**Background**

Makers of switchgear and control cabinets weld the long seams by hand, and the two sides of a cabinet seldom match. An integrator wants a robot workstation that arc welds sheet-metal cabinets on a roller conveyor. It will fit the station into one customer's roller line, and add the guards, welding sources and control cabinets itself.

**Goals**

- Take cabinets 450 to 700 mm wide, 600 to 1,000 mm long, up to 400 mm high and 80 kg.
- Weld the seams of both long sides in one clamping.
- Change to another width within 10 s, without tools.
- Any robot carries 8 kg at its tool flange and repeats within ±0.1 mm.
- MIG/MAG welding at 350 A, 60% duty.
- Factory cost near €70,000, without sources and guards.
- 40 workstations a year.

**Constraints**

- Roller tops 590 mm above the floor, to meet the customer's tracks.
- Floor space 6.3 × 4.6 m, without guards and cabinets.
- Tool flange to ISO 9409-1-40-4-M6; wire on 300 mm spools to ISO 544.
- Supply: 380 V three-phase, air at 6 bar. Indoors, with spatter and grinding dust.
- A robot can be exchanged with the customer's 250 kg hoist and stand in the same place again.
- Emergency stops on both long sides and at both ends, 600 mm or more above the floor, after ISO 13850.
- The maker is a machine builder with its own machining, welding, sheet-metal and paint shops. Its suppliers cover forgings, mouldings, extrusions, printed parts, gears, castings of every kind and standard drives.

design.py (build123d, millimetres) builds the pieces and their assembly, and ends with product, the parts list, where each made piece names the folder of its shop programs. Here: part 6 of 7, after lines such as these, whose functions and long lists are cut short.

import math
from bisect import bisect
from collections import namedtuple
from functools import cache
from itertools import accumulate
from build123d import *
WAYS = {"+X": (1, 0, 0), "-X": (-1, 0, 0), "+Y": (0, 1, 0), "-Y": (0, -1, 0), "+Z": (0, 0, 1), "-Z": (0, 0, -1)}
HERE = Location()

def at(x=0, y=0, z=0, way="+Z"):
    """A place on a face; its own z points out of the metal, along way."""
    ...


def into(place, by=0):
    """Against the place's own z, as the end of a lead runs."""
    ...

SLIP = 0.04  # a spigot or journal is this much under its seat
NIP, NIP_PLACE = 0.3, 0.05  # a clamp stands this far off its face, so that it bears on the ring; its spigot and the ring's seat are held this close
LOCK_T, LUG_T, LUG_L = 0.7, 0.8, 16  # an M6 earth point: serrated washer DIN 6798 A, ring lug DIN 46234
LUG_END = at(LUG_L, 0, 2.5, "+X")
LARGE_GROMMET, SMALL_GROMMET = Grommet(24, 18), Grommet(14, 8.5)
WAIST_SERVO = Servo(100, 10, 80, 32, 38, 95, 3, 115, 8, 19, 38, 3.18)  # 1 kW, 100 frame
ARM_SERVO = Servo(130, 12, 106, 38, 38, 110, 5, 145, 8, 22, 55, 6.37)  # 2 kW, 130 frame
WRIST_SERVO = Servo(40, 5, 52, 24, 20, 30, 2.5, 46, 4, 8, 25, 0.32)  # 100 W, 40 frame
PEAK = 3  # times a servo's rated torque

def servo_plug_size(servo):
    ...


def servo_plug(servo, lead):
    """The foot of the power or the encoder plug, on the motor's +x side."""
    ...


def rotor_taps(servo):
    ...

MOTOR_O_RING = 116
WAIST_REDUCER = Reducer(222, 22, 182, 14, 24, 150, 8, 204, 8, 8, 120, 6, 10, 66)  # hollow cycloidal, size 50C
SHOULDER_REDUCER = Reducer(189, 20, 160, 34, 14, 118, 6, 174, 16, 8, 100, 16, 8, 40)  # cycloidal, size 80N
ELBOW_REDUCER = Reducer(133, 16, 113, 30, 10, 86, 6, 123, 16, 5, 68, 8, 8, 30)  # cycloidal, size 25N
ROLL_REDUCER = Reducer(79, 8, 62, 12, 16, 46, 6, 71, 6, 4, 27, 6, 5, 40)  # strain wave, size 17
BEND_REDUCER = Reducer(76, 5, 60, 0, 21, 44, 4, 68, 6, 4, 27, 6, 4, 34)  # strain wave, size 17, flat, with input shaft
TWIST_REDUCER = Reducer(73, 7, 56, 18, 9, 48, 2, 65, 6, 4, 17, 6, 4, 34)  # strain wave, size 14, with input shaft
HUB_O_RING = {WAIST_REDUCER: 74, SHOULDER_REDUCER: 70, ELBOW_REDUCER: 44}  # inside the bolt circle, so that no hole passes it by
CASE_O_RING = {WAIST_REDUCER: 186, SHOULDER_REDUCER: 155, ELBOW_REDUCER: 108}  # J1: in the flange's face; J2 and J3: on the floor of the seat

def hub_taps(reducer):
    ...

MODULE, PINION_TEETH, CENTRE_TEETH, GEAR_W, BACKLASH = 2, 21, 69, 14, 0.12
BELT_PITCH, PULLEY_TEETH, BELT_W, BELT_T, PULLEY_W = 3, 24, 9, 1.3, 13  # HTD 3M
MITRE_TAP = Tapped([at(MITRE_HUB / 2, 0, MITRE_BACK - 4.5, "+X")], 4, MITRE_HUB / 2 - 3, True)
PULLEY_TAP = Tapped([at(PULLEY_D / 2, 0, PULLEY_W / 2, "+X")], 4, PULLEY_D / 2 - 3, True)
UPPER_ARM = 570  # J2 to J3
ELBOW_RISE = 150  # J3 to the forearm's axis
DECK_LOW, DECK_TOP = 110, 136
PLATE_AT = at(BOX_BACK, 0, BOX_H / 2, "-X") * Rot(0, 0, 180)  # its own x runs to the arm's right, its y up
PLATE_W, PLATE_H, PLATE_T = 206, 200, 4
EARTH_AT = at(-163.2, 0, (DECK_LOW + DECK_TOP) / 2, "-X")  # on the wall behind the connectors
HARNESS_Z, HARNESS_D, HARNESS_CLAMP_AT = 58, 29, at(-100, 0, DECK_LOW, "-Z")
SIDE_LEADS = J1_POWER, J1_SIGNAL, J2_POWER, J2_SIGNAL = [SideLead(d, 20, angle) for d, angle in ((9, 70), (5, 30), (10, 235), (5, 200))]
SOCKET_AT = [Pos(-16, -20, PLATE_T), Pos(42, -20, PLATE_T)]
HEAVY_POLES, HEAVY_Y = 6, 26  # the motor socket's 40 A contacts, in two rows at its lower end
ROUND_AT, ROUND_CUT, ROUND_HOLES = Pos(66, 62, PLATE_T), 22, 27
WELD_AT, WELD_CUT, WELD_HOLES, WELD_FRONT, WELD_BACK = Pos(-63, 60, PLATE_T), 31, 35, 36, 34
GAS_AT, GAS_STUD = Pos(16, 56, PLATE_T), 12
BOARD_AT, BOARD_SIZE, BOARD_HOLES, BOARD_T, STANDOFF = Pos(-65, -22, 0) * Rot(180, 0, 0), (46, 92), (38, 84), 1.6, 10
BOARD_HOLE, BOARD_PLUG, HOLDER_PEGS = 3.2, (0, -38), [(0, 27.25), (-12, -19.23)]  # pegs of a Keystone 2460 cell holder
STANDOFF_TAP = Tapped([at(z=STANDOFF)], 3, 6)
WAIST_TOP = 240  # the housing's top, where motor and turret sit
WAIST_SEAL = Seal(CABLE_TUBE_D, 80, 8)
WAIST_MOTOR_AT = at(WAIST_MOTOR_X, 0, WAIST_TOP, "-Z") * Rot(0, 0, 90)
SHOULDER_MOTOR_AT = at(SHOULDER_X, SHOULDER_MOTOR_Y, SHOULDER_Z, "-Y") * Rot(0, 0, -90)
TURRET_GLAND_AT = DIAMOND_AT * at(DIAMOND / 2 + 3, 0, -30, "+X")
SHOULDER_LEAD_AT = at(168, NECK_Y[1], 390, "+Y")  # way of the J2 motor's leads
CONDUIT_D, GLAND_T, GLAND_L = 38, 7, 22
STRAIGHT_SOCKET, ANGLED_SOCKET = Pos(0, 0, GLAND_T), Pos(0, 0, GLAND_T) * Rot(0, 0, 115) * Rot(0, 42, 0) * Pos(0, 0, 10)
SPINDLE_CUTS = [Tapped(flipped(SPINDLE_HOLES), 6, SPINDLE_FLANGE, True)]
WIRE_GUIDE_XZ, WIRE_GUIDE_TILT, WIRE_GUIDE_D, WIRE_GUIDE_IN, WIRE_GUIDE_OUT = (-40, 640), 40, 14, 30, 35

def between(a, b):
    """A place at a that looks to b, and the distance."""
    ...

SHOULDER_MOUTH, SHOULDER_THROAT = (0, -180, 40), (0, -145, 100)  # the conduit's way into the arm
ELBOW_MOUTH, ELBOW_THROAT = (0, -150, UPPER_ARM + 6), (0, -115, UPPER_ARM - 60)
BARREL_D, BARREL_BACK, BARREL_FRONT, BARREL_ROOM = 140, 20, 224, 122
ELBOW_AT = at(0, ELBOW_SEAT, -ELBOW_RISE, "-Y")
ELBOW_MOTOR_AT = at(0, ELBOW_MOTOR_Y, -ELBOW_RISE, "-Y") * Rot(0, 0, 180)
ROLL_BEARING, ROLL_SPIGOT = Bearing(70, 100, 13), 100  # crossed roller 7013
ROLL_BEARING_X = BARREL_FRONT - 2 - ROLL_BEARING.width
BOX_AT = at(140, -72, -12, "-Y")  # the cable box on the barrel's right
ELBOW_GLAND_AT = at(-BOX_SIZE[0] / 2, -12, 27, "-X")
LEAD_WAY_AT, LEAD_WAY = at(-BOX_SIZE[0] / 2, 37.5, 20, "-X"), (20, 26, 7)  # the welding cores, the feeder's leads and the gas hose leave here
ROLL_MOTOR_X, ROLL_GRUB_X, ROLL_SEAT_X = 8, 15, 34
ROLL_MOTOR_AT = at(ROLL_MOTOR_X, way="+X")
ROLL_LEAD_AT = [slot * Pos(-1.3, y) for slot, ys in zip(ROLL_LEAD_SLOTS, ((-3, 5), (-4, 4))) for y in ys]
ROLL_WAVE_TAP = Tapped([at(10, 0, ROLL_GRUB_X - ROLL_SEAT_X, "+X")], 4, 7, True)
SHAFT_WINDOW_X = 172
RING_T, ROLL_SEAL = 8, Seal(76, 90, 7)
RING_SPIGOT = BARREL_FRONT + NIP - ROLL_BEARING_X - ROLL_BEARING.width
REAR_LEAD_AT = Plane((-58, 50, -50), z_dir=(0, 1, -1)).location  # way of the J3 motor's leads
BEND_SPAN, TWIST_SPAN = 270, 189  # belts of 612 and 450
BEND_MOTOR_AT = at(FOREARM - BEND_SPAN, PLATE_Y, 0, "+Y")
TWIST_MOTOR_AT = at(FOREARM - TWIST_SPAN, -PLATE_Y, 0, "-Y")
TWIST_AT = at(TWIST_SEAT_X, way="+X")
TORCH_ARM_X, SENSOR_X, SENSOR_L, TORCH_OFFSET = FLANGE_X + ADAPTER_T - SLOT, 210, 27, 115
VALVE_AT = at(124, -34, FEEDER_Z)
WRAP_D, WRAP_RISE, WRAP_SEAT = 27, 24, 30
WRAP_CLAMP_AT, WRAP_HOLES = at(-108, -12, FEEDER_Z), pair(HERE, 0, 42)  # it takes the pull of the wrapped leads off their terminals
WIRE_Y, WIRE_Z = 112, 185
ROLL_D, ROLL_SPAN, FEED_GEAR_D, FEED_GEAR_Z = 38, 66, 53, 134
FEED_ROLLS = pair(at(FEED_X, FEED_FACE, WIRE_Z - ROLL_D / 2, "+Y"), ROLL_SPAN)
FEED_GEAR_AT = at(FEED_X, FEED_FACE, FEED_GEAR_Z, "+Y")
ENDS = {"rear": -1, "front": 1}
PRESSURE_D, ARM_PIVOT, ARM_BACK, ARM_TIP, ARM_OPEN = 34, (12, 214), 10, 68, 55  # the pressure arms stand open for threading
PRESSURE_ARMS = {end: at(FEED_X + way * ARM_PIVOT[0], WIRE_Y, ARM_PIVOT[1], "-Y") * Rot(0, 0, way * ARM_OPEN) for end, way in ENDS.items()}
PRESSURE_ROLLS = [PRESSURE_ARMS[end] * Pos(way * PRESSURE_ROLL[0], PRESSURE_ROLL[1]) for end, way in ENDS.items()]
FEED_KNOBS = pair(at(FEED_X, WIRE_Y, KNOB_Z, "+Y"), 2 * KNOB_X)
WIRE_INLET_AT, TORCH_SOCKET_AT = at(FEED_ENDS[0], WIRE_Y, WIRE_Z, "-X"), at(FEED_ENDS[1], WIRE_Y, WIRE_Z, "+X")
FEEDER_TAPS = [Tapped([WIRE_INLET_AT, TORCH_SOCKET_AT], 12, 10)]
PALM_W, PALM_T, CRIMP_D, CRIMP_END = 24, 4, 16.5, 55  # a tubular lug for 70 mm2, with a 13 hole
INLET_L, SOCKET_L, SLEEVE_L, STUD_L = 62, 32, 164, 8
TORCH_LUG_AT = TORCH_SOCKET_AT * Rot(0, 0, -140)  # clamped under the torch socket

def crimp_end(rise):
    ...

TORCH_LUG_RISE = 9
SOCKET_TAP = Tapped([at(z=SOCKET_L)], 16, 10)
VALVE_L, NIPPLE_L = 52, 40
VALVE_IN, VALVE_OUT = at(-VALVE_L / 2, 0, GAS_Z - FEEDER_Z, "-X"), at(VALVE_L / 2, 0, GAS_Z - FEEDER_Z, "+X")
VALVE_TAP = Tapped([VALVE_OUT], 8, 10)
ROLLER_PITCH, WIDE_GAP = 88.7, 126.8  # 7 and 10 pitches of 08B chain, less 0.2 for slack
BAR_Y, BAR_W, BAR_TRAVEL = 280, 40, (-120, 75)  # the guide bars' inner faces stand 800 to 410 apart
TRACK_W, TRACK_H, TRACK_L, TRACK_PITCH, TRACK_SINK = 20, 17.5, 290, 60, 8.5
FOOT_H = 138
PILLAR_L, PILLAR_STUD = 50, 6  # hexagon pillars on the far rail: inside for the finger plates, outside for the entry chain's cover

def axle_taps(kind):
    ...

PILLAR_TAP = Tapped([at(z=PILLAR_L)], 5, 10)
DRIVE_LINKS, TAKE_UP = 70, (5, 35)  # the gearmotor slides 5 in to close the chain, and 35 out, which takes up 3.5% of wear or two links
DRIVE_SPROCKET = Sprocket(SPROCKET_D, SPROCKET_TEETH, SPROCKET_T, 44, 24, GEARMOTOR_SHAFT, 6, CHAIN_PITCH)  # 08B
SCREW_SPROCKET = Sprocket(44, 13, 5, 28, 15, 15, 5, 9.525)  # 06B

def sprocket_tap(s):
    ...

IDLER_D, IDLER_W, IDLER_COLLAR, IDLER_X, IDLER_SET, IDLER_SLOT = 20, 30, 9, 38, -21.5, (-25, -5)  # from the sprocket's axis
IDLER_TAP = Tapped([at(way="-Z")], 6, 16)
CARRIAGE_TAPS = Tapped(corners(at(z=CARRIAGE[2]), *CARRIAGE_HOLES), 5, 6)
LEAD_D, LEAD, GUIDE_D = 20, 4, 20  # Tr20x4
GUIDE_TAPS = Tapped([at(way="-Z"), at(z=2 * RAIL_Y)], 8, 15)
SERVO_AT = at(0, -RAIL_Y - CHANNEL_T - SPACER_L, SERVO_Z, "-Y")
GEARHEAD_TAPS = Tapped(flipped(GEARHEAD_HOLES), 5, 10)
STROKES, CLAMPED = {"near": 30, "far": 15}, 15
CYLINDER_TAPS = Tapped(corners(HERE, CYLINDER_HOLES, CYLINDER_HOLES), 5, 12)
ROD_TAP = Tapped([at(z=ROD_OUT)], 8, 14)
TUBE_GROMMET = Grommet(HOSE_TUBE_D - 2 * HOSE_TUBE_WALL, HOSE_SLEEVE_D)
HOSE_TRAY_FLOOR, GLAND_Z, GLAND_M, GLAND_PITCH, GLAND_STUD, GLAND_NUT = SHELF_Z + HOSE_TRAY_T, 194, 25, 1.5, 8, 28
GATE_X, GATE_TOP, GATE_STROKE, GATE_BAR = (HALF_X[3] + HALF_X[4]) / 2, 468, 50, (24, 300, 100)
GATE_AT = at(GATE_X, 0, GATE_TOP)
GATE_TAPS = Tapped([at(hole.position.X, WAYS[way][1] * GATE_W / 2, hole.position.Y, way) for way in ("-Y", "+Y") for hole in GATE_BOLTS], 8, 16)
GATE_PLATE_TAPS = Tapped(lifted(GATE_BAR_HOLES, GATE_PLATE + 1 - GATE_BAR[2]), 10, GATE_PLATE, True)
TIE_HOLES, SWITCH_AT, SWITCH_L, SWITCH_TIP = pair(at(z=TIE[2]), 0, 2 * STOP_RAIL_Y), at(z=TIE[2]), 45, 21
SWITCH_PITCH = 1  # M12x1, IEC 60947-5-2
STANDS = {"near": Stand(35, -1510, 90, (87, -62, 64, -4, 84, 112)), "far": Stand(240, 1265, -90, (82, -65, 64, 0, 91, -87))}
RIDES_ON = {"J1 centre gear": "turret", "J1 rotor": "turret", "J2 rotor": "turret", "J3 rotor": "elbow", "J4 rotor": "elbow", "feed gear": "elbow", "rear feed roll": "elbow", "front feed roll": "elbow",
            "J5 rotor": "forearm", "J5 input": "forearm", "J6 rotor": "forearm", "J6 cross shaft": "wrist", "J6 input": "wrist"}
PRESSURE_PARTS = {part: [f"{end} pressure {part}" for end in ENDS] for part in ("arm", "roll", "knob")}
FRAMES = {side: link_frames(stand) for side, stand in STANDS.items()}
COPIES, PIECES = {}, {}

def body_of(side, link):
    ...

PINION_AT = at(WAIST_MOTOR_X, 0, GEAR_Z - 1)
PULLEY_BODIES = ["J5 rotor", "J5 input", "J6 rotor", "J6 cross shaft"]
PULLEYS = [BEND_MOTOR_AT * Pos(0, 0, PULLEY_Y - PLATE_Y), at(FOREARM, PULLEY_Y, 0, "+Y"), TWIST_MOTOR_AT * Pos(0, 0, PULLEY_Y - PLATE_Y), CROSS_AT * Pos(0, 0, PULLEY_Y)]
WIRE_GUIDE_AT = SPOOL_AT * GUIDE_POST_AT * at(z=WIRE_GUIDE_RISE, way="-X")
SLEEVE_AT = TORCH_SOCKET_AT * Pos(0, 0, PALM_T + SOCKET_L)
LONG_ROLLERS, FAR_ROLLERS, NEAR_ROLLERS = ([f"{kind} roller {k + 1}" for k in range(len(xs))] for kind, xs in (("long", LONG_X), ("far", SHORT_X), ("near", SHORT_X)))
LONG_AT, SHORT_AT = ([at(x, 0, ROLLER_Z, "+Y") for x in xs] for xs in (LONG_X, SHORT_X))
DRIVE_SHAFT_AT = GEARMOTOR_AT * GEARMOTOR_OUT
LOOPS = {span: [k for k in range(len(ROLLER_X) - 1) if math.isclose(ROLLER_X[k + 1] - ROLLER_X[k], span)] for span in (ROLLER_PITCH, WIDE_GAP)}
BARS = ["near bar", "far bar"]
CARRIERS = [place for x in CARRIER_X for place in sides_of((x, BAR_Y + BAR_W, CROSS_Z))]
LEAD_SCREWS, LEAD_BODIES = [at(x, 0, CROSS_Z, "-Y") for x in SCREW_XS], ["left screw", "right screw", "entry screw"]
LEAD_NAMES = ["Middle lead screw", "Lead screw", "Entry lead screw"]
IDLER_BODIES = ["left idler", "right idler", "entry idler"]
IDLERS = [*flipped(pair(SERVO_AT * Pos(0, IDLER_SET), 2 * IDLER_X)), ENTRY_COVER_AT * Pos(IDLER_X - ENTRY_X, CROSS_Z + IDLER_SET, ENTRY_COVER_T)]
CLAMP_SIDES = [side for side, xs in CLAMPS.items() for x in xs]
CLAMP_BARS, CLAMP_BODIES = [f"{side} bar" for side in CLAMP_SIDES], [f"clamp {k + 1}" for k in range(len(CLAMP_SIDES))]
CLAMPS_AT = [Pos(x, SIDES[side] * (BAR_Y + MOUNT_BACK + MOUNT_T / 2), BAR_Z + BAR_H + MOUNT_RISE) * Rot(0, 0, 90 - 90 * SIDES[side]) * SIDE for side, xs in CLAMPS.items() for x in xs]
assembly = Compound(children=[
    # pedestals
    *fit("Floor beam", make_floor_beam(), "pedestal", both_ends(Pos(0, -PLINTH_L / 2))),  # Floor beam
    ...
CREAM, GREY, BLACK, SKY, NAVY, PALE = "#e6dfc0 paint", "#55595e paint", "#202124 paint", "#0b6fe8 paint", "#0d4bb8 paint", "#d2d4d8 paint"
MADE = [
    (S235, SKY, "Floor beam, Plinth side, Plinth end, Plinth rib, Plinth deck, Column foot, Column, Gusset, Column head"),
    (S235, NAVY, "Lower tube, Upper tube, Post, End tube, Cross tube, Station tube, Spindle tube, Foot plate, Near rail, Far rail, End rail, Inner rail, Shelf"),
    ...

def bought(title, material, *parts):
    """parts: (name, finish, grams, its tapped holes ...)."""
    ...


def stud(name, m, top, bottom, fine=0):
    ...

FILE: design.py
def list_pieces():
    for material, finish, names in MADE:
        for name in names.split(", "):
            PIECES[name] = {"folder": name.lower().replace(" ", "_"), "material": material, "finish": finish}
    for name, title in {"Foot dowel": "ISO2338 10x32", "Tool dowel": "ISO2338 6x16", "Insert": "INSERT M5x8", "Motor O-ring": f"ORING {MOTOR_O_RING}x2",
                        "Lock nut": "ISO4032 M16", "Column nut": "ISO4032 M16", "Gas fitting nut": "ISO4032 M8", "Rail nut": "ISO4032 M8", "Air unit nut": "ISO4032 M5",
                        "Insulating plate washer": "ISO7089 M6", "Adapter washer": "ISO7089 M6", "Output washer": "ISO7089 M8", "Shelf washer": "ISO7089 M8", "Rail washer": "ISO7089 M8", "Inner rail washer": "ISO7089 M6",
                        "Idler washer": "ISO7089 M6",
                        **{f"J{k + 1} {name}": f"ORING {bore}x2" for name, bores in (("O-ring", HUB_O_RING), ("case O-ring", CASE_O_RING)) for k, bore in enumerate(bores.values())},
                        **{f"{name} {race} ring": title for name, title in (("Cross bearing", "BEARING 698"), ("Screw bearing", "BEARING 6002")) for race in ("inner", "outer")}}.items():
        PIECES[name] = {"bought": title}
    for size, title, servo, grams in (("J1", "1 kW 100 frame", WAIST_SERVO, (2600, 900, 700, 200)), ("Arm", "2 kW 130 frame", ARM_SERVO, (5300, 2100, 1300, 400)),
                                      ("Wrist", "100 W 40 frame", WRIST_SERVO, (320, 110, 180, 40))):
        bought(f"AC servo motor {title}, 220 V, 3000 rpm (5000 at most), with shaft seal, 24 V spring brake and 17-bit multi-turn absolute encoder", "steel", (f"{size} motor", BLACK, grams[0]),
               (f"{size} rotor", "steel", grams[1], *rotor_taps(servo)), (f"{size} brake", BLACK, grams[2]), (f"{size} encoder", "black plastic", grams[3]))
    for axis, title, r, part, grams, *taps in (
            ("J1", "hollow cycloidal reducer 50C, 31.54:1, 490 N m", WAIST_REDUCER, "centre gear", (7000, 6200, 1400)),
            ("J2", "cycloidal reducer 80N, 121:1, 784 N m", SHOULDER_REDUCER, "input gear", (4900, 4000, 400)),
            ("J3", "cycloidal reducer 25N, 126:1, 245 N m", ELBOW_REDUCER, "input gear", (2000, 1500, 300)),
            ("J4", "strain wave reducer size 17, 80:1, 29 N m", ROLL_REDUCER, "wave generator", (370, 230, 80), ROLL_WAVE_TAP),
            ("J5", "flat strain wave reducer size 17 with input shaft, 100:1, 24 N m", BEND_REDUCER, "wave generator", (280, 200, 70)),
            ("J6", "strain wave reducer size 14 with input shaft, 50:1, 7 N m", TWIST_REDUCER, "wave generator", (360, 170, 80))):
        bought(title, "steel", (f"{axis} reducer case", "steel", grams[0]), (f"{axis} reducer output", "blackened steel", grams[1], hub_taps(r)), (f"{axis} {part}", "steel", grams[2], *taps))
    for name, title, grams in (("Centre bearing", "ball bearing 6814-2RS 70x90x10", 140), ("Roll bearing", "crossed roller bearing 7013, 70x100x13", 350), ("Cheek bearing", "ball bearing 6806-2RS 30x42x7", 26)):
        bought(title, "bearing steel", (f"{name} inner ring", "steel", 0.4 * grams), (f"{name} outer ring", "steel", 0.6 * grams))
    for name, seal in (("J1 lip seal", WAIST_SEAL), ("J4 lip seal", ROLL_SEAL)):
        bought("radial shaft seal {}x{}x{}".format(*seal), "rubber NBR", (name, "black rubber", 18))
    bought("timing pulley HTD 3M, 24 teeth, 9 wide, bore 8", "aluminium", ("Pulley", "aluminium", 13, PULLEY_TAP))
    for name, span in (("J5 belt", BEND_SPAN), ("J6 belt", TWIST_SPAN)):
        bought(f"timing belt HTD {2 * span + BELT_PITCH * PULLEY_TEETH}-3M-9", "rubber CR", (name, "black rubber", 12))
    bought("hardened mitre gear, module 1.25, 20 teeth, bore 8", "steel", ("Mitre gear", "steel", 32, MITRE_TAP))
    bought("socket size 16 B with earth, 6 poles 40 A and 36 poles 10 A, 250 V, keyed", "aluminium", ("Socket housing", "#8d9094 paint", 110), ("Socket insert", "#c9c8c0 plastic", 110))
    bought("screened socket size 16 B with earth, 40 poles 10 A, 250 V, keyed", "aluminium", ("Encoder socket housing", "#8d9094 paint", 110), ("Encoder socket insert", "#c9c8c0 plastic", 80))
    bought("round flange socket, 10 poles, 60 V 7 A, keyed", "aluminium", ("Feeder socket", BLACK, 40))
    bought("welding current socket 50-70, 400 A, in an insulating block", "bakelite", ("Welding socket", "black plastic", 180))
    bought("insulated flange socket 50-70 for welding current, 400 A, with a screw terminal", "bakelite", ("Welding inlet", "black plastic", 170))
    bought(f"two-part cable clamp with rubber lining, for {WRAP_D} mm", "PP", ("Wrap clamp", "black plastic", 45))
    bought("push-in bulkhead fitting for 6 mm gas hose", "brass", ("Gas fitting", "#2040d0 plastic", 20))
    bought("hexagon standoff M3x10, male and female", "brass", ("Standoff", "brass", 2, STANDOFF_TAP))
    for kind in ("Straight", "Angled"):
        bought(f"{kind.lower()} flange gland for {CONDUIT_D} mm conduit", "PA6", (f"{kind} gland", "black plastic", 32))
    for name, size in (("Large grommet", LARGE_GROMMET), ("Small grommet", SMALL_GROMMET), ("Tube grommet", TUBE_GROMMET)):
        bought(f"push-in grommet for a {size.hole:g} mm hole", "rubber EPDM", (name, "black rubber", size.hole / 8))
    bought(f"harness clamp with a split rubber insert, for a {HARNESS_D} mm bundle and four single leads", "PP", ("Harness clamp", "black plastic", 130))
    bought("serrated lock washer DIN 6798 A 6.4", "steel", ("Earth lock washer", "zinc steel", 0.4))
    bought("conical washer DIN 6796 for M8", "steel", ("Pad washer", "blackened steel", 3))
    bought("earth ring lug DIN 46234 6-4", "copper", ("Earth lug", "zinc steel", 1.6))
    bought("parallel key DIN 6885 A 5x5x28", "steel", ("Key", "steel", 5.3))
    bought("tubular crimp lug 70 mm2, M12", "copper", ("Return lug", "zinc steel", 45))
    bought("tubular crimp lug for three cores of 25 mm2, M12, with an insulating sleeve", "copper", ("Torch lug", "white plastic", 48))
    bought("shim ring 70x78, from a set of 0.3 to 0.7 in steps of 0.02", "steel", ("Roll shim", "steel", 3.5))
    bought("eye bolt DIN 580 M12", "steel", ("Eye bolt", "zinc steel", 170))
    bought("hub with brake, collar, hand nut and steel thread inserts, for 300 mm spools", "PA6-GF30", ("Spool spindle", "black plastic", 480, *SPINDLE_CUTS))
    bought("quick coupling for wire conduit, with a ceramic inlet trumpet", "aluminium", ("Wire guide", "aluminium", 36))
    bought("robot MIG torch 350 A with collision switch and 32 degree neck", "brass", ("Collision sensor", BLACK, 750), ("Neck nut", "brass", 45), ("Torch neck", BLACK, 130),
           ("Gas diffuser", "brass", 35), ("Nozzle", "chrome", 110))
    bought("MIG feed motor 24 V 80 W with encoder, gearbox and four-roll drive with sprung pressure arms", "aluminium", ("Feeder frame", "#8c8c90 paint", 1170, *FEEDER_TAPS), ("Feeder motor", BLACK, 2000),
           ("Feed gear", "steel", 160), ("Rear feed roll", "steel", 140), ("Front feed roll", "steel", 140), ("Rear pressure arm", "aluminium", 40), ("Front pressure arm", "aluminium", 40),
           ("Pressure roll", "steel", 75), ("Pressure knob", "black plastic", 30))
    bought("wire inlet nipple M12", "acetal (POM)", ("Wire inlet", "white plastic", 36))
    bought("torch power socket M12 to M16, with two switch contacts, 400 A", "brass", ("Torch socket", "brass", 160, SOCKET_TAP))
    bought("torch cable plug M16 with sleeve and gas nipple, 350 A", "PVC", ("Torch sleeve", "#c4202a plastic", 200))
    bought("gas solenoid valve 24 V 5 W", "brass", ("Gas valve", "brass", 160, VALVE_TAP))
    bought("hose nipple M8 for 6 mm gas hose", "brass", ("Gas nipple", "brass", 30))
    bought("levelling foot M16, 72 across", "steel", ("Levelling foot", BLACK, 420))
    bought("air filter, regulator and lubricator G3/8 with gauge", "aluminium", ("Air unit", "#b3a164 paint", 900), ("Air regulator", "black plastic", 120), ("Air gauge", "#dfe2ea plastic", 70))
    bought("self-adhesive slotted cable duct 32x32", "PVC", ("Cable duct", "#e2e5ec plastic", 480))
    bought("valve terminal 24 V, seven spring-centred 5/3 valves, vented in the middle, and one bistable 5/2 valve for the stop, with a lockable hand dump valve, a second pressure zone fed by its own relieving regulator, set to 3 bar, and field-bus inputs", "aluminium", ("Valve terminal", "aluminium", 2300))
    bought("terminal box IP65 with terminals, earth bar and two-channel stop terminals, 400 V 16 A", "aluminium", ("Terminal box", "#b8bcc0 paint", 1300))
    bought("emergency stop switch in a box, latching, two opening contacts 24 V", "PC", ("Emergency stop box", "#f2c200 plastic", 140), ("Emergency stop button", "#c4202a plastic", 25))
    for kind, name, title, grams in (("long", "Roller", "1224 with twin 08B sprocket", (1700, 3900)), ("far", "Far roller", "434 with twin 08B sprocket", (600, 1680)), ("near", "Near roller", "434", (600, 1380))):
        bought(f"conveyor roller 60 x {title}, on ball bearings", "steel", (f"{name} axle", "zinc steel", grams[0], axle_taps(kind)), (name, "#dfe6e8 paint", grams[1]))
    bought("AC motor 0.75 kW 380 V with worm gearbox 20:1, 70 rpm", "aluminium", ("Gearmotor", "#3a5f9a paint", 16000), ("Gearmotor shaft", "steel", 520))
    bought("sprocket 08B, 14 teeth, bore 25 with keyway", "steel", ("Drive sprocket", "steel", 230, sprocket_tap(DRIVE_SPROCKET)))
    bought("sprocket 06B, 13 teeth, bore 15 with keyway", "steel", ("Screw sprocket", "zinc steel", 75, sprocket_tap(SCREW_SPROCKET)))
    for name, links in (("Drive chain", DRIVE_LINKS), ("Short chain", 28), ("Long chain", 34)):
        bought(f"roller chain 08B, {links} links", "steel", (name, "blackened steel", 7 * links))
    bought(f"profile rail size 20 x {TRACK_L}, holes at {TRACK_PITCH}", "steel", ("Profile rail", "steel", 640))
    bought("long ball carriage for a size 20 profile rail, with scrapers, 350 N m", "steel", ("Carriage", "steel", 390, CARRIAGE_TAPS))
    bought("roller chain 06B, 129 links", "steel", ("Screw chain", "zinc steel", 490))
    bought("roller chain 06B, 290 links", "steel", ("Entry chain", "zinc steel", 1100))
    bought(f"chain tension roller {IDLER_D} x {IDLER_W} on needle bearings, its axle tapped M6", "steel", ("Idler axle", "steel", 26, IDLER_TAP), ("Idler", "blackened steel", 52))
    bought("two-bolt flange housing with a self-aligning ball bearing, bore 15", "steel", ("Flange bearing", "zinc steel", 105), ("Flange bearing inner ring", "steel", 12))
    bought(f"hexagon pillar M5x{PILLAR_L}, male and female", "steel", ("Pillar", "zinc steel", 21, PILLAR_TAP))
    bought("cable gland M25x1.5 for 13 to 18 mm", "brass", ("Tray gland", "chrome", 55))
    bought("linear ball bush 20x32x42 with two-bolt flange", "steel", ("Linear bush", "steel", 150))
    bought("hardened guide shaft 20 h6 x 1224, tapped M8 at both ends", "steel", ("Guide shaft", "chrome", 3000, GUIDE_TAPS))
    bought("left and right lead screw Tr20x4 with flanged bronze nuts, its ends turned to order", "steel", ("Lead screw", "steel", 2450), ("Middle lead screw", "steel", 2590), ("Entry lead screw", "steel", 2520),
           ("Lead nut", "bronze", 230))
    bought("AC servo motor 400 W 220 V with multi-turn absolute encoder and 5:1 planetary gearhead", "steel", ("Gearhead", "aluminium", 1100, GEARHEAD_TAPS), ("Bar servo", BLACK, 1400), ("Gearhead shaft", "steel", 90))
    for name, size in (("Clamp", STROKES["near"]), ("Return", f"{STROKES['near']}, with a non-rotating rod,"), ("Datum", f"{STROKES['far']}, in the body of the {STROKES['near']} stroke,")):
        bought(f"compact air cylinder 40 x {size} with supply-air throttles and reed switches", "aluminium", (f"{name} cylinder", "aluminium", 360, CYLINDER_TAPS), (f"{name} piston", "steel", 150, ROD_TAP))
    bought("guided stopper air cylinder 50 x 50 with reed switches", "aluminium", ("Stop cylinder", "aluminium", 2000, GATE_TAPS), ("Stop slide", "steel", 1900, GATE_PLATE_TAPS))
    bought("inductive proximity switch M12x1, 8 mm range, 24 V", "brass", ("Proximity switch", "chrome", 30))
    for name, *thread in (("Eye bolt", 12, 0, -20), ("Gas fitting", 8, 0, -GAS_STUD), ("Standoff", 3, 0, -PLATE_T), ("Levelling foot", 16, FOOT_H, 56), ("Proximity switch", 12, 0, SWITCH_TIP - SWITCH_L, SWITCH_PITCH),
                          ("Wire inlet", 12, 0, -STUD_L), ("Torch socket", 12, 0, -STUD_L - PALM_T), ("Torch sleeve", 16, 0, -STUD_L), ("Gas nipple", 8, 0, -STUD_L),
                          ("Pillar", 5, 0, -PILLAR_STUD), ("Tray gland", GLAND_M, 0, -GLAND_STUD, GLAND_PITCH)):
        stud(name, *thread)
    return PIECES


# ---------------------------------------------------------------- what is joined, and what moves


def copies(name, side=None):
    return [copy for copy in COPIES[name] if copy.side == side]


def one(name, side=None, number=0):
    return copies(name, side)[number].name


def point(frame, xyz=(0, 0, 0)):
    return [round(v, 3) for v in (frame * Pos(*xyz)).position]


def heading(frame, way="+Z"):
    return [round(v, 6) for v in (frame * Pos(*Vector(WAYS.get(way, way)).normalized())).position - frame.position]


def list_bodies():
    bodies = {"ground": []}
    for copy in (copy for known in COPIES.values() for copy in known):
        bodies.setdefault(copy.body, []).append(copy.name)
    return bodies


# Screws on the arms, set screws and plugs go in with thread-locker, the reducers' are class 12.9, and the strain-wave seats, the J1 motor's seat
# and the covers get liquid sealant; none of these is listed as a join
JOINS = {
    "weld": {"Plinth end": "Floor beam, Plinth side", "Plinth rib": "Plinth side", "Plinth deck": "Plinth side, Plinth end, Plinth rib", "Column": "Column foot, Column head", "Gusset": "Column, Column foot",
             "Post": "Lower tube, Upper tube", "End tube": "Lower tube, Upper tube", "Cross tube": "Lower tube, Upper tube", "Station tube": "Upper tube", "Spindle tube": "Upper tube",
             "Foot plate": "Lower tube", "End rail": "End tube", "Shelf": "Cross tube", "Bar nose": "Guide bar",
             "Hose tray": "Cross tube", "Hose tube": "Hose arm", "Rail cap": "Near rail, Far rail"},
    "glue": {"Rating plate": "Air panel", "Cable duct": "Near rail"},
    "press": {"Foot dowel": "Column head", "Tool dowel": "Tool flange", "Insert": "Elbow box", "J1 lip seal": "Gear housing", "J4 lip seal": "Clamp ring",
              "Large grommet": "Turret, Rear cover", "Small grommet": "Air panel, Near rail, Far rail, Servo plate, End rail, Right chain pan", "Tube grommet": "Hose tube",
              "Centre bearing outer ring": "Gear housing", "Centre bearing inner ring": "J1 centre gear", "Cheek bearing outer ring": "Bearing cap", "Cheek bearing inner ring": "Trunnion",
              "Cross bearing outer ring": "Trunnion", "Cross bearing inner ring": "Cross shaft", "Screw bearing outer ring": "Screw block",
              "Screw bearing inner ring": ", ".join(LEAD_NAMES), "Flange bearing inner ring": ", ".join(LEAD_NAMES)},
}


def list_joins():
    """Each piece is joined to those copies of its partners that it touches."""
    room = cache(lambda copy: (copy.place * copy.piece).bounding_box())
    meet = lambda a, b: all(gap < 0.01 for gap in (*(a.min - b.max), *(b.min - a.max)))
    return [[a.name, b.name, kind] for kind, table in JOINS.items() for name, partners in table.items() for partner in partners.split(", ")
            for a in COPIES[name] for b in COPIES[partner] if a.body == b.body and meet(room(a), room(b))]


def list_tolerances():
    """The two depths that leave the clamp ring standing on the outer ring of J4's bearing."""
    on_ring, on_face, seat = ROLL_BEARING.outside / 2 - 3, BARREL_D / 2 - 4, ROLL_BEARING.outside / 2
    return {"Elbow housing": {"datums": [[BARREL_FRONT, 0, on_face], [ROLL_BEARING_X + ROLL_BEARING.width / 2, 0, seat], point(ELBOW_AT, (ELBOW_REDUCER.body_d / 2, 0, -ELBOW_REDUCER.inner / 2))],
                              "features": [{"at": [ROLL_BEARING_X, 0, on_ring], "place": NIP_PLACE}]},
            "Clamp ring": {"datums": [[0, on_ring, 0], [0, seat - SLIP / 2, round(RING_SPIGOT / 2, 2)]],
                           "features": [{"at": [0, on_face, round(RING_SPIGOT, 2)], "place": NIP_PLACE}]}}


# The limits are the bare arm's. Torch, hood and torch cable bar some corners of them, J3's last 10 to 30 degrees backward among them;
# the controller keeps out of these, which a range can't say
Axle = namedtuple("Axle", "name on moves way limits speed ratio efficiency motor rotor limit")  # limit: the reducer's rated and peak torque
AXES = [
    Axle("J1", "base", "turret", "+Z", (-170, 170), 130, 31.54 * CENTRE_TEETH / PINION_TEETH, 0.8, WAIST_SERVO, ("J1 motor", "J1 rotor", 0), (490, 1225)),
    Axle("J2", "turret", "upper arm", "+Y", (-85, 120), 130, 121, 0.8, ARM_SERVO, ("Arm motor", "Arm rotor", 0), (784, 1960)),
    Axle("J3", "upper arm", "elbow", "+Y", (-165, 85), 130, 126, 0.8, ARM_SERVO, ("Arm motor", "Arm rotor", 1), (245, 612)),
    Axle("J4", "elbow", "forearm", "+X", (-180, 180), 270, 80, 0.7, WRIST_SERVO, ("Wrist motor", "Wrist rotor", 0), (29, 56)),
    Axle("J5", "forearm", "wrist", "+Y", (-135, 135), 170, 100, 0.67, WRIST_SERVO, ("Wrist motor", "Wrist rotor", 1), (24, 54)),
    Axle("J6", "wrist", "flange", "+X", (-360, 360), 455, 50, 0.63, WRIST_SERVO, ("Wrist motor", "Wrist rotor", 2), (7, 23)),
]


def hinge(name, on, moves, place, way="+Z", **more):
    return {"name": name, "type": "hinge", "on": on, "moves": moves, "at": point(place), "axis": heading(place, way), **more}


def slide(name, on, place, way, travel):
    return {"name": name, "type": "slide", "on": on, "moves": name, "at": point(place), "axis": heading(place, way), "range": list(travel)}


def couple(follows, drive, between, **how):
    return {"follows": follows, "drive": drive, "between": between, **how}


def arm_joints(side):
    frames, joints = FRAMES[side], []
    for axle, angle in zip(AXES, STANDS[side].angles):
        place = frames[axle.moves] * Pos(0, 0, -ELBOW_RISE if axle.name == "J3" else 0)
        joints.append(hinge(f"{side} {axle.name}", body_of(side, axle.on), body_of(side, axle.moves), place, axle.way, range=[limit - angle for limit in axle.limits]))
    spindles = {"J1 centre gear": HERE, "J1 rotor": PINION_AT, "J2 rotor": SHOULDER_MOTOR_AT, "J3 rotor": ELBOW_MOTOR_AT, "J4 rotor": ROLL_MOTOR_AT,
                "feed gear": FEED_GEAR_AT, "rear feed roll": FEED_ROLLS[0], "front feed roll": FEED_ROLLS[1], **dict(zip(PULLEY_BODIES, PULLEYS)), "J6 input": TWIST_AT}
    return joints + [hinge(f"{side} {name}", body_of(side, link), body_of(side, name), frames[link] * spindles[name]) for name, link in RIDES_ON.items()] + pressure_joints(side)


def pressure_joints(side):
    """The feeder's own springs hold its arms open and its knobs in place."""
    frame, elbow, feeder, joints = FRAMES[side]["elbow"], body_of(side, "elbow"), one("Feeder frame", side), []
    for k, (end, way) in enumerate(ENDS.items()):
        arm, roll, knob = (body_of(side, names[k]) for names in PRESSURE_PARTS.values())
        joints += [hinge(arm, elbow, arm, frame * PRESSURE_ARMS[end], (0, 0, -way), range=[0, ARM_OPEN], holds_by=[one(f"{end.title()} pressure arm", side), feeder]),
                   hinge(roll, arm, roll, frame * PRESSURE_ROLLS[k]),
                   hinge(knob, elbow, knob, frame * FEED_KNOBS[k], "+X", range=[0, 90], after={arm: ARM_OPEN}, holds_by=[one("Pressure knob", side, k), feeder])]
    return joints


def pressure_stops(side):
    stops = []
    for k, end in enumerate(ENDS):
        arm, knob, feeder = one(f"{end.title()} pressure arm", side), one("Pressure knob", side, k), one("Feeder frame", side)
        meetings = (("arm", 0, arm, feeder), ("arm", ARM_OPEN, one("Pressure roll", side, k), one(f"{end.title()} feed roll", side)), ("knob", 0, knob, feeder), ("knob", 90, knob, arm))
        stops += [{"joint": f"{side} {end} pressure {part}", "at": angle, "between": between} for part, angle, *between in meetings]
    return stops


def arm_couples(side):
    def pairing(follows, drive, first, second, **how):
        return couple(f"{side} {follows}", f"{side} {drive}", [one(first[0], side, first[1]), one(second[0], side, second[1])], **how)

    def reducer(follows, axle, part, ratio):
        return pairing(follows, axle.name, (f"{axle.name} {part}", 0), (f"{axle.name} reducer output", 0), ratio=ratio, unit=True)

    spur = CENTRE_TEETH / PINION_TEETH
    return [reducer("J1 centre gear", AXES[0], "centre gear", AXES[0].ratio / spur), pairing("J1 rotor", "J1 centre gear", ("J1 pinion", 0), ("J1 centre gear", 0), ratio=-spur),
            reducer("J2 rotor", AXES[1], "input gear", -AXES[1].ratio), reducer("J3 rotor", AXES[2], "input gear", AXES[2].ratio), reducer("J4 rotor", AXES[3], "wave generator", -AXES[3].ratio),
            reducer("J5 input", AXES[4], "wave generator", -AXES[4].ratio), pairing("J5 rotor", "J5 input", ("Pulley", 0), ("Pulley", 1), belt=one("J5 belt", side)),
            reducer("J6 input", AXES[5], "wave generator", -AXES[5].ratio), pairing("J6 cross shaft", "J6 input", ("Mitre gear", 0), ("Mitre gear", 1), ratio=-1),
            # turning J5 also rolls this belt round its pulley, which the controller takes off J6; a couple has one driver only
            pairing("J6 rotor", "J6 cross shaft", ("Pulley", 2), ("Pulley", 3), belt=one("J6 belt", side)),
            *(pairing(roll.lower(), "feed gear", (roll, 0), ("Feed gear", 0), ratio=-FEED_GEAR_D / ROLL_D, unit=True) for roll in ("Rear feed roll", "Front feed roll"))]


def arm_drives(side):
    drives = []
    for axle in AXES:
        stator, rotor, number = axle.rotor
        torque = axle.motor.torque * axle.ratio * axle.efficiency
        drives.append({"joint": f"{side} {axle.name}", "by": [one(stator, side, number), one(rotor, side, number)], "rated": int(min(torque, axle.limit[0])),
                       "peak": int(min(PEAK * torque, axle.limit[1])), "speed": axle.speed, "brake": True, **({"with": f"{side} J5"} if axle.name == "J6" else {})})
    return drives + [{"joint": f"{side} feed gear", "by": [one("Feeder frame", side), one("Feed gear", side)], "rated": 4, "peak": 8, "speed": 800}]


def conveyor_joints():
    return [hinge("roller drive", "ground", "roller drive", DRIVE_SHAFT_AT),
            *(hinge(name, "ground", name, place) for name, place in zip(LONG_ROLLERS + FAR_ROLLERS + NEAR_ROLLERS, LONG_AT + SHORT_AT + SHORT_AT)),
            *(slide(name, "ground", place, "-Z", BAR_TRAVEL) for name, place in zip(BARS, CARRIERS[2:])),
            *(hinge(name, "ground", name, place) for name, place in zip([*LEAD_BODIES, "bar servo", *IDLER_BODIES], [*LEAD_SCREWS, SERVO_AT, *IDLERS])),
            *(slide(name, bar, place, "+Z", (0, STROKES[side])) for name, side, bar, place in zip(CLAMP_BODIES, CLAMP_SIDES, CLAMP_BARS, CLAMPS_AT)),
            slide("stop", "ground", GATE_AT, "+Z", (0, GATE_STROKE))]

def conveyor_couples():
    row = sorted(copies("Roller") + copies("Far roller"), key=lambda roller: roller.place.position.X)
    chains = {k: chain.name for name, span in (("Short chain", ROLLER_PITCH), ("Long chain", WIDE_GAP)) for k, chain in zip(LOOPS[span], copies(name))}
    return [couple(row[-1].body, "roller drive", [row[-1].name, one("Drive sprocket")], belt=one("Drive chain")),
            *(couple(row[k].body, row[k + 1].body, [row[k].name, row[k + 1].name], belt=chains[k]) for k in sorted(chains, reverse=True)),
            couple("left screw", "near bar", [one("Middle lead screw"), one("Lead nut")], ratio=360 / LEAD, unit=True),
            couple("far bar", "left screw", [one("Lead nut", None, 1), one("Middle lead screw")], ratio=LEAD / 360, unit=True),
            couple("bar servo", "left screw", [one("Screw sprocket", None, 1), one("Screw sprocket")], belt=one("Screw chain")),
            couple("right screw", "bar servo", [one("Screw sprocket", None, 2), one("Screw sprocket", None, 3)], belt=one("Screw chain", None, 1)),
            couple("entry screw", "left screw", [one("Screw sprocket", None, 5), one("Screw sprocket", None, 4)], belt=one("Entry chain"))]


def conveyor_drives():
    """The datum clamps and the stop push at 5 to 6 bar, the near clamps at 2.5 to 3."""
    clamps = [(cylinder, piston, force) for name, force in (("Clamp", (315, 375)), ("Return", (315, 375)), ("Datum", (630, 750)))
              for cylinder, piston in zip(copies(f"{name} cylinder"), copies(f"{name} piston"))]
    return [{"joint": "roller drive", "by": [one("Gearmotor"), one("Gearmotor shaft")], "rated": 80, "peak": 160, "speed": 420},
            {"joint": "near bar", "by": [one("Gearhead"), one("Gearhead shaft")], "rated": 1400, "peak": 4200, "speed": 40},
            *({"joint": piston.body, "by": [cylinder.name, piston.name], "rated": rated, "peak": peak, "speed": 100} for cylinder, piston, (rated, peak) in clamps),
            {"joint": "stop", "by": [one("Stop cylinder"), one("Stop slide")], "rated": 980, "peak": 1170, "speed": 150}]


# ---------------------------------------------------------------- cables and hoses

Station = namedtuple("Station", "body point way")


def course(side, *stations):
    """Stations from (link or body, point, way), or (link, place); without a way, the cable runs smoothly from the last point to the next."""
    out = []
    for link, spot, *way in stations:
        frame = FRAMES[side][link] if side else HERE
        place = frame * (spot if isinstance(spot, Location) else Pos(*spot))
        way = heading(place) if isinstance(spot, Location) else heading(frame, way[0]) if way else None
        out.append(Station(body_of(side, link) if side else link, place.position, way and Vector(way)))
    return out


def smoothed(line):
    legs = [(b.point - a.point).normalized() for a, b in zip(line, line[1:])]
    return [s if s.way else s._replace(way=(legs[max(k - 1, 0)] + legs[min(k, len(legs) - 1)]).normalized()) for k, s in enumerate(line)]


def beside(line, radius, angle):
    """One lead of a bundle that follows line without twisting."""
    out, last = [], smoothed(line)[0].way
    across = (Vector(0, 0, 1) - last * last.Z).normalized()
    for s in smoothed(line):
        across, last = across - (last + s.way) * (across.dot(s.way) / (1 + last.dot(s.way))), s.way
        out.append(s._replace(point=s.point + (across * math.cos(math.radians(angle)) + s.way.cross(across) * math.sin(math.radians(angle))) * radius))
    return out


def half_turn(first, second):
    """Two lines that run opposite ways, joined by half a circle."""
    start, end = first[-1], second[0]
    middle, arm = (start.point + end.point) / 2, (start.point - end.point) / 2
    ahead = start.way * arm.length
    turn = [Station(start.body, middle + arm * math.cos(a) + ahead * math.sin(a), (ahead * math.cos(a) - arm * math.sin(a)).normalized()) for a in map(math.radians, (45, 90, 135))]
    return first + turn + second


def cable(d, finish, line):
    return {"d": d, "finish": finish, "through": [[s.body, [round(v, 2) for v in s.point], [round(v, 4) for v in s.way]] for s in smoothed(line)]}


def plug(servo, place, lead):
    return into(place * servo_plug(servo, lead), servo_plug_size(servo) if lead == "power" else 0.2 * servo.square)


POWER, SIGNAL, EARTH, HOSE, GAS, AIR = "#d9691c rubber", "#2f7d46 rubber", "#a9c42c plastic", "black rubber", "#8fb4e8 plastic", "#1f56d8 plastic"
CONDUIT_DEPTH = 20  # of the conduit's seat, from a clamp's mouth. The conduits are limp woven sleeves, in which the leads lie loose and bend each by itself
SLACK_TURN_R = 54  # of the J5 and J6 leads round the roll shaft


def arm_cables(side):
    def run(link, *stations):
        return course(side, *((link, *s) if isinstance(s, list) else (link, s) for s in stations))

    def pin(place, x=0, y=0):
        return run("base", into(PLATE_AT * place * Pos(x, y), -PLATE_T - 10))

    shoulder, elbow = between(SHOULDER_MOUTH, SHOULDER_THROAT)[0], between(ELBOW_MOUTH, ELBOW_THROAT)[0]
    shoulder_conduit = run("turret", TURRET_GLAND_AT * ANGLED_SOCKET, (152, -207, 406), (222, -218, 410), (256, -222, 464)) + run("upper arm", (8, -220, -44), shoulder * Pos(0, 0, CONDUIT_DEPTH))
    elbow_conduit = (run("upper arm", into(elbow, CONDUIT_DEPTH), [(28, -158, UPPER_ARM + 63), (0.7, 0.2, 0.7)]) +
                     run("elbow", [(-33, -130, -30), (0.6, 0.4, 0.7)], [(27, -105, -8), (1, 0.2, -0.1)], into(BOX_AT * ELBOW_GLAND_AT * STRAIGHT_SOCKET)))
    in_base = run("base", [(-130, 0, HARNESS_Z), "+X"], [(-54, 0, HARNESS_Z), "+X"], [(0, 0, DECK_LOW + 2), "+Z"], [(0, 0, WAIST_TOP - 6), "+Z"]) + run("turret", [(0, 0, 262), "+Z"])
    trunk = (in_base + run("turret", [(3, -26, 308), (0.1, -1, 0.7)], [(18, -108, 324), (0.35, -1, 0.3)], TURRET_GLAND_AT * Pos(0, 0, -12), TURRET_GLAND_AT * ANGLED_SOCKET * Pos(0, 0, 8)) + shoulder_conduit[1:] +
             run("upper arm", shoulder * Pos(0, 0, 64), (0, -136, 122), (0, -124, 200), (0, -106, 440), (0, -107, 489), into(elbow, 70)) + elbow_conduit +
             run("elbow", into(BOX_AT * ELBOW_GLAND_AT, -4)))
    in_barrel = run("elbow", [(138, -66, -14), (0, 1, 0.5)])
    wide_turn = run("elbow", [(139, -58, -28), (0, 1, -0.15)], [(107, -26, -33), "-X"])  # of the thick J3 power lead

    def lead(d, finish, start, radius, angle, line, *rest):
        """radius, angle: its place in the bundle, which is 30 across from the turret on."""
        return cable(d, finish, start + beside(line, radius, angle) + sum(rest, []))

    def side_lead(which, finish, start, rest):
        return lead(which.d, finish, start, which.radius, which.angle, in_base, rest)

    def to_rear(k, *stations):
        hole = ROLL_MOTOR_AT * ROLL_LEAD_AT[k]
        y, z = hole.position.Y, hole.position.Z
        return run("elbow", [(112, y, z), "-X"], hole * Pos(0, 0, ROLL_MOTOR_X - ROLL_SEAT_X - 8), hole * Pos(0, 0, 2), *stations)

    def to_wrist(k, *stations):
        """One slack turn round the roll shaft, which curls in through its window and on along its bore."""
        x, step = SHAFT_WINDOW_X - 12 + 6 * k, 5
        turn = [((x - step * (4 - n), -SLACK_TURN_R * math.cos(n * math.pi / 2), SLACK_TURN_R * math.sin(n * math.pi / 2)), (0.1, math.sin(n * math.pi / 2), math.cos(n * math.pi / 2))) for n in (1, 2, 3)]
        y, z = 4 + 4 * (-1) ** k, 3 if k < 2 else -3
        return (run("elbow", [(x - 4 * step, -42, 22), (0.1, 0.5, 1)], *map(list, turn[:2])) +
                run("forearm", list(turn[2]), [(x - 2, -33, z - 44), (0, -1, 0.6)], [(x, -46, z - 23), "+Z"], [(x, -23, z), "+Y"], [(x + 26, y, z), "+X"], [(280, y, z), "+X"], *stations))

    def to_plug(link, line, motor, kind):
        """Past a wrist motor, and back into its plug."""
        return half_turn(line, run(link, plug(WRIST_SERVO, motor, kind)))

    power, signal = SOCKET_AT
    rear_way = lambda by: REAR_LEAD_AT * Pos(0, 0, -6) * Pos(0, by)
    looms = [
        side_lead(J1_POWER, POWER, pin(power, -9, 12), run("turret", [(-18, -34, 300), "-Y"], [(-58, -90, 300), "-X"], plug(WAIST_SERVO, WAIST_MOTOR_AT, "power"))),
        side_lead(J1_SIGNAL, SIGNAL, pin(signal, -9, -20), run("turret", (-22, -60, 336), (-66, -82, 360), plug(WAIST_SERVO, WAIST_MOTOR_AT, "encoder"))),
        side_lead(J2_POWER, HOSE, pin(power, 9, -HEAVY_Y), run("turret", (50, 6, 330), (140, -20, 384), SHOULDER_LEAD_AT * Pos(-3, 0, -10), SHOULDER_LEAD_AT * Pos(-3, 0, 4), (168, 86, 396), plug(ARM_SERVO, SHOULDER_MOTOR_AT, "power"))),
        side_lead(J2_SIGNAL, HOSE, pin(signal, 9, -20), run("turret", (60, 16, 322), (148, -18, 374), SHOULDER_LEAD_AT * Pos(5, 0, -10), SHOULDER_LEAD_AT * Pos(5, 0, 4), (172, 150, 398), plug(ARM_SERVO, SHOULDER_MOTOR_AT, "encoder"))),
        lead(10, HOSE, pin(power, -9, -HEAVY_Y), 9.6, 336, trunk, wide_turn, to_rear(0, (-40, -10, -31), rear_way(3), (-100, 96, -86), (-105, 113, -131), plug(ARM_SERVO, ELBOW_MOTOR_AT, "power"))[1:]),
        lead(5, HOSE, pin(signal, 0, -12), 2.9, 299, trunk, in_barrel, to_rear(1, (-34, -16, -33), rear_way(-5), (-84, 110, -80), (-100, 186, -130), plug(ARM_SERVO, ELBOW_MOTOR_AT, "encoder"))),
        lead(6, POWER, pin(power, -9, -4), 5.5, 32, trunk, in_barrel, to_plug("elbow", to_rear(3, [(-36, 21, 40), "+Y"]), ROLL_MOTOR_AT, "power")),
        lead(5, SIGNAL, pin(signal, -9, -4), 12.1, 14, trunk, in_barrel, to_plug("elbow", to_rear(2, [(-75, 22, 34), "+Y"]), ROLL_MOTOR_AT, "encoder")),
        lead(6, POWER, pin(power, 9, -4), 11.6, 41, trunk, in_barrel, to_plug("forearm", to_wrist(0, [(391, 4, 40), "+X"]), BEND_MOTOR_AT, "power")),
        lead(5, SIGNAL, pin(signal, 9, -4), 12.1, 68, trunk, in_barrel, to_plug("forearm", to_wrist(1, [(392, -22, 34), "+X"]), BEND_MOTOR_AT, "encoder")),
        lead(6, POWER, pin(power, 0, 4), 4.4, 112, trunk, in_barrel, to_plug("forearm", to_wrist(2, [(350, -4, -33), "+X"], [(472, -4, -40), "+X"]), TWIST_MOTOR_AT, "power")),
        lead(5, SIGNAL, pin(signal, 0, 4), 3.7, 199, trunk, in_barrel, to_plug("forearm", to_wrist(3, [(350, 10, -30), "+X"], [(473, 22, -34), "+X"]), TWIST_MOTOR_AT, "encoder")),
        cable(4, EARTH, pin(power, 0, 35) + run("base", (-205, 48, 112), into(EARTH_AT * Pos(0, 0, LOCK_T) * LUG_END))),
        cable(3, HOSE, run("base", PLATE_AT * BOARD_AT * Pos(*BOARD_PLUG, STANDOFF + BOARD_T), (-222, 10, 110)) + [s._replace(way=-s.way) for s in pin(signal, 0, 20)]),
    ]

    # out of the elbow box, and in a spiral wrap round the rear cover to the clamp in the hood
    way_out, clamp = BOX_AT * LEAD_WAY_AT, WRAP_CLAMP_AT * at(z=WRAP_RISE, way="+X")
    wrap = run("elbow", way_out * Pos(0, 0, 24), (20, -90, 14), (-48, -86, -30), (-120, -76, -46), (-184, -54, -12), [(-202, -32, 46), (0, 0.3, 1)], [(-178, -17, 96), (1, 0.2, 1)], clamp * Pos(0, 0, -14), clamp * Pos(0, 0, 14))

    def to_hood(d, start, in_trunk, in_wrap, end):
        return cable(d, HOSE, start + half_turn(beside(trunk, *in_trunk), beside(run("elbow", way_out * Pos(0, 0, -4)) + wrap, *in_wrap)) + end)

    inlet = run("base", into(PLATE_AT * WELD_AT, -WELD_BACK))
    to_lug = run("elbow", (-20, 4, 114), (56, 20, 110), into(TORCH_LUG_AT * crimp_end(TORCH_LUG_RISE)))
    weld = [
        *(to_hood(9, beside(inlet, 5.2, first), (10.1, angle), place, beside(to_lug, 5.2, last))
          for first, angle, place, last in ((225, 225, (7.8, 54), 120), (345, 278, (7.8, 126), 240), (105, 172, (1.6, 270), 0))),
        to_hood(7, pin(ROUND_AT, -3), (11.1, 128), (9.4, 240), run("elbow", [(-62, 29, 138), (0.2, 1, 0)], into(at(-30, 73, 140, "-X")))),
        to_hood(4, pin(ROUND_AT, 4), (7.7, 73), (7.1, 188), run("elbow", [(-60, 29, 128), (0.2, 1, 0)], into(at(-30, 73, 128, "-X")))),
        to_hood(6, pin(GAS_AT * Pos(0, 0, PLATE_T + 10 - GAS_STUD)), (11.6, 95), (8.9, 301), run("elbow", into(VALVE_AT * VALVE_IN))),
        cable(WRAP_D, "#8e939a plastic", wrap),
        cable(4, HOSE, run("elbow", at(92, 73, 150, "+X"), (124, 30, 176), into(VALVE_AT, 54))),
        cable(3, HOSE, run("elbow", at(92, 73, 210, "+X"), (124, 84, 222), into(at(136, WIRE_Y, WIRE_Z + 14)))),
        cable(6, HOSE, run("elbow", VALVE_AT * VALVE_OUT * Pos(0, 0, NIPPLE_L), (236, 16, 100), (206, 98, 104), into(at(170, WIRE_Y, WIRE_Z - 19, "-Z")))),
        cable(7, "#1d3fc4 plastic", run("turret", WIRE_GUIDE_AT * Pos(0, 0, WIRE_GUIDE_OUT), *WIRE_CONDUIT[side][0]) + run("upper arm", *WIRE_CONDUIT[side][1]) +
              run("elbow", (-340, 110, -64), (-250, 110, 118), into(WIRE_INLET_AT, INLET_L))),
        cable(18, HOSE, run("elbow", SLEEVE_AT * Pos(0, 0, SLEEVE_L), *TORCH_CABLE[side]) + run("flange", into(at(SENSOR_X, 0, TORCH_OFFSET, "-X"), 68))),
    ]
    return looms + weld + [cable(CONDUIT_D, HOSE, line) for line in (shoulder_conduit, elbow_conduit)]


WIRE_CONDUIT = {"near": ([(-150, 244, 676), (-268, 196, 612)], [(-339, 150, 637), (-334, 130, 795)]),
                "far": ([(-120, 256, 672), (-190, 245, 620), (-310, 200, 539)], [(-362, 160, 597), (-329, 130, 822)])}
TORCH_CABLE = {"near": [(415, 134, 122), (500, 168, 0), (655, 150, -116), (720, 20, -92), (690, -110, -80)], "far": [(392, 170, 110), (345, 225, -70), (400, 220, -142), (520, 170, -110)]}
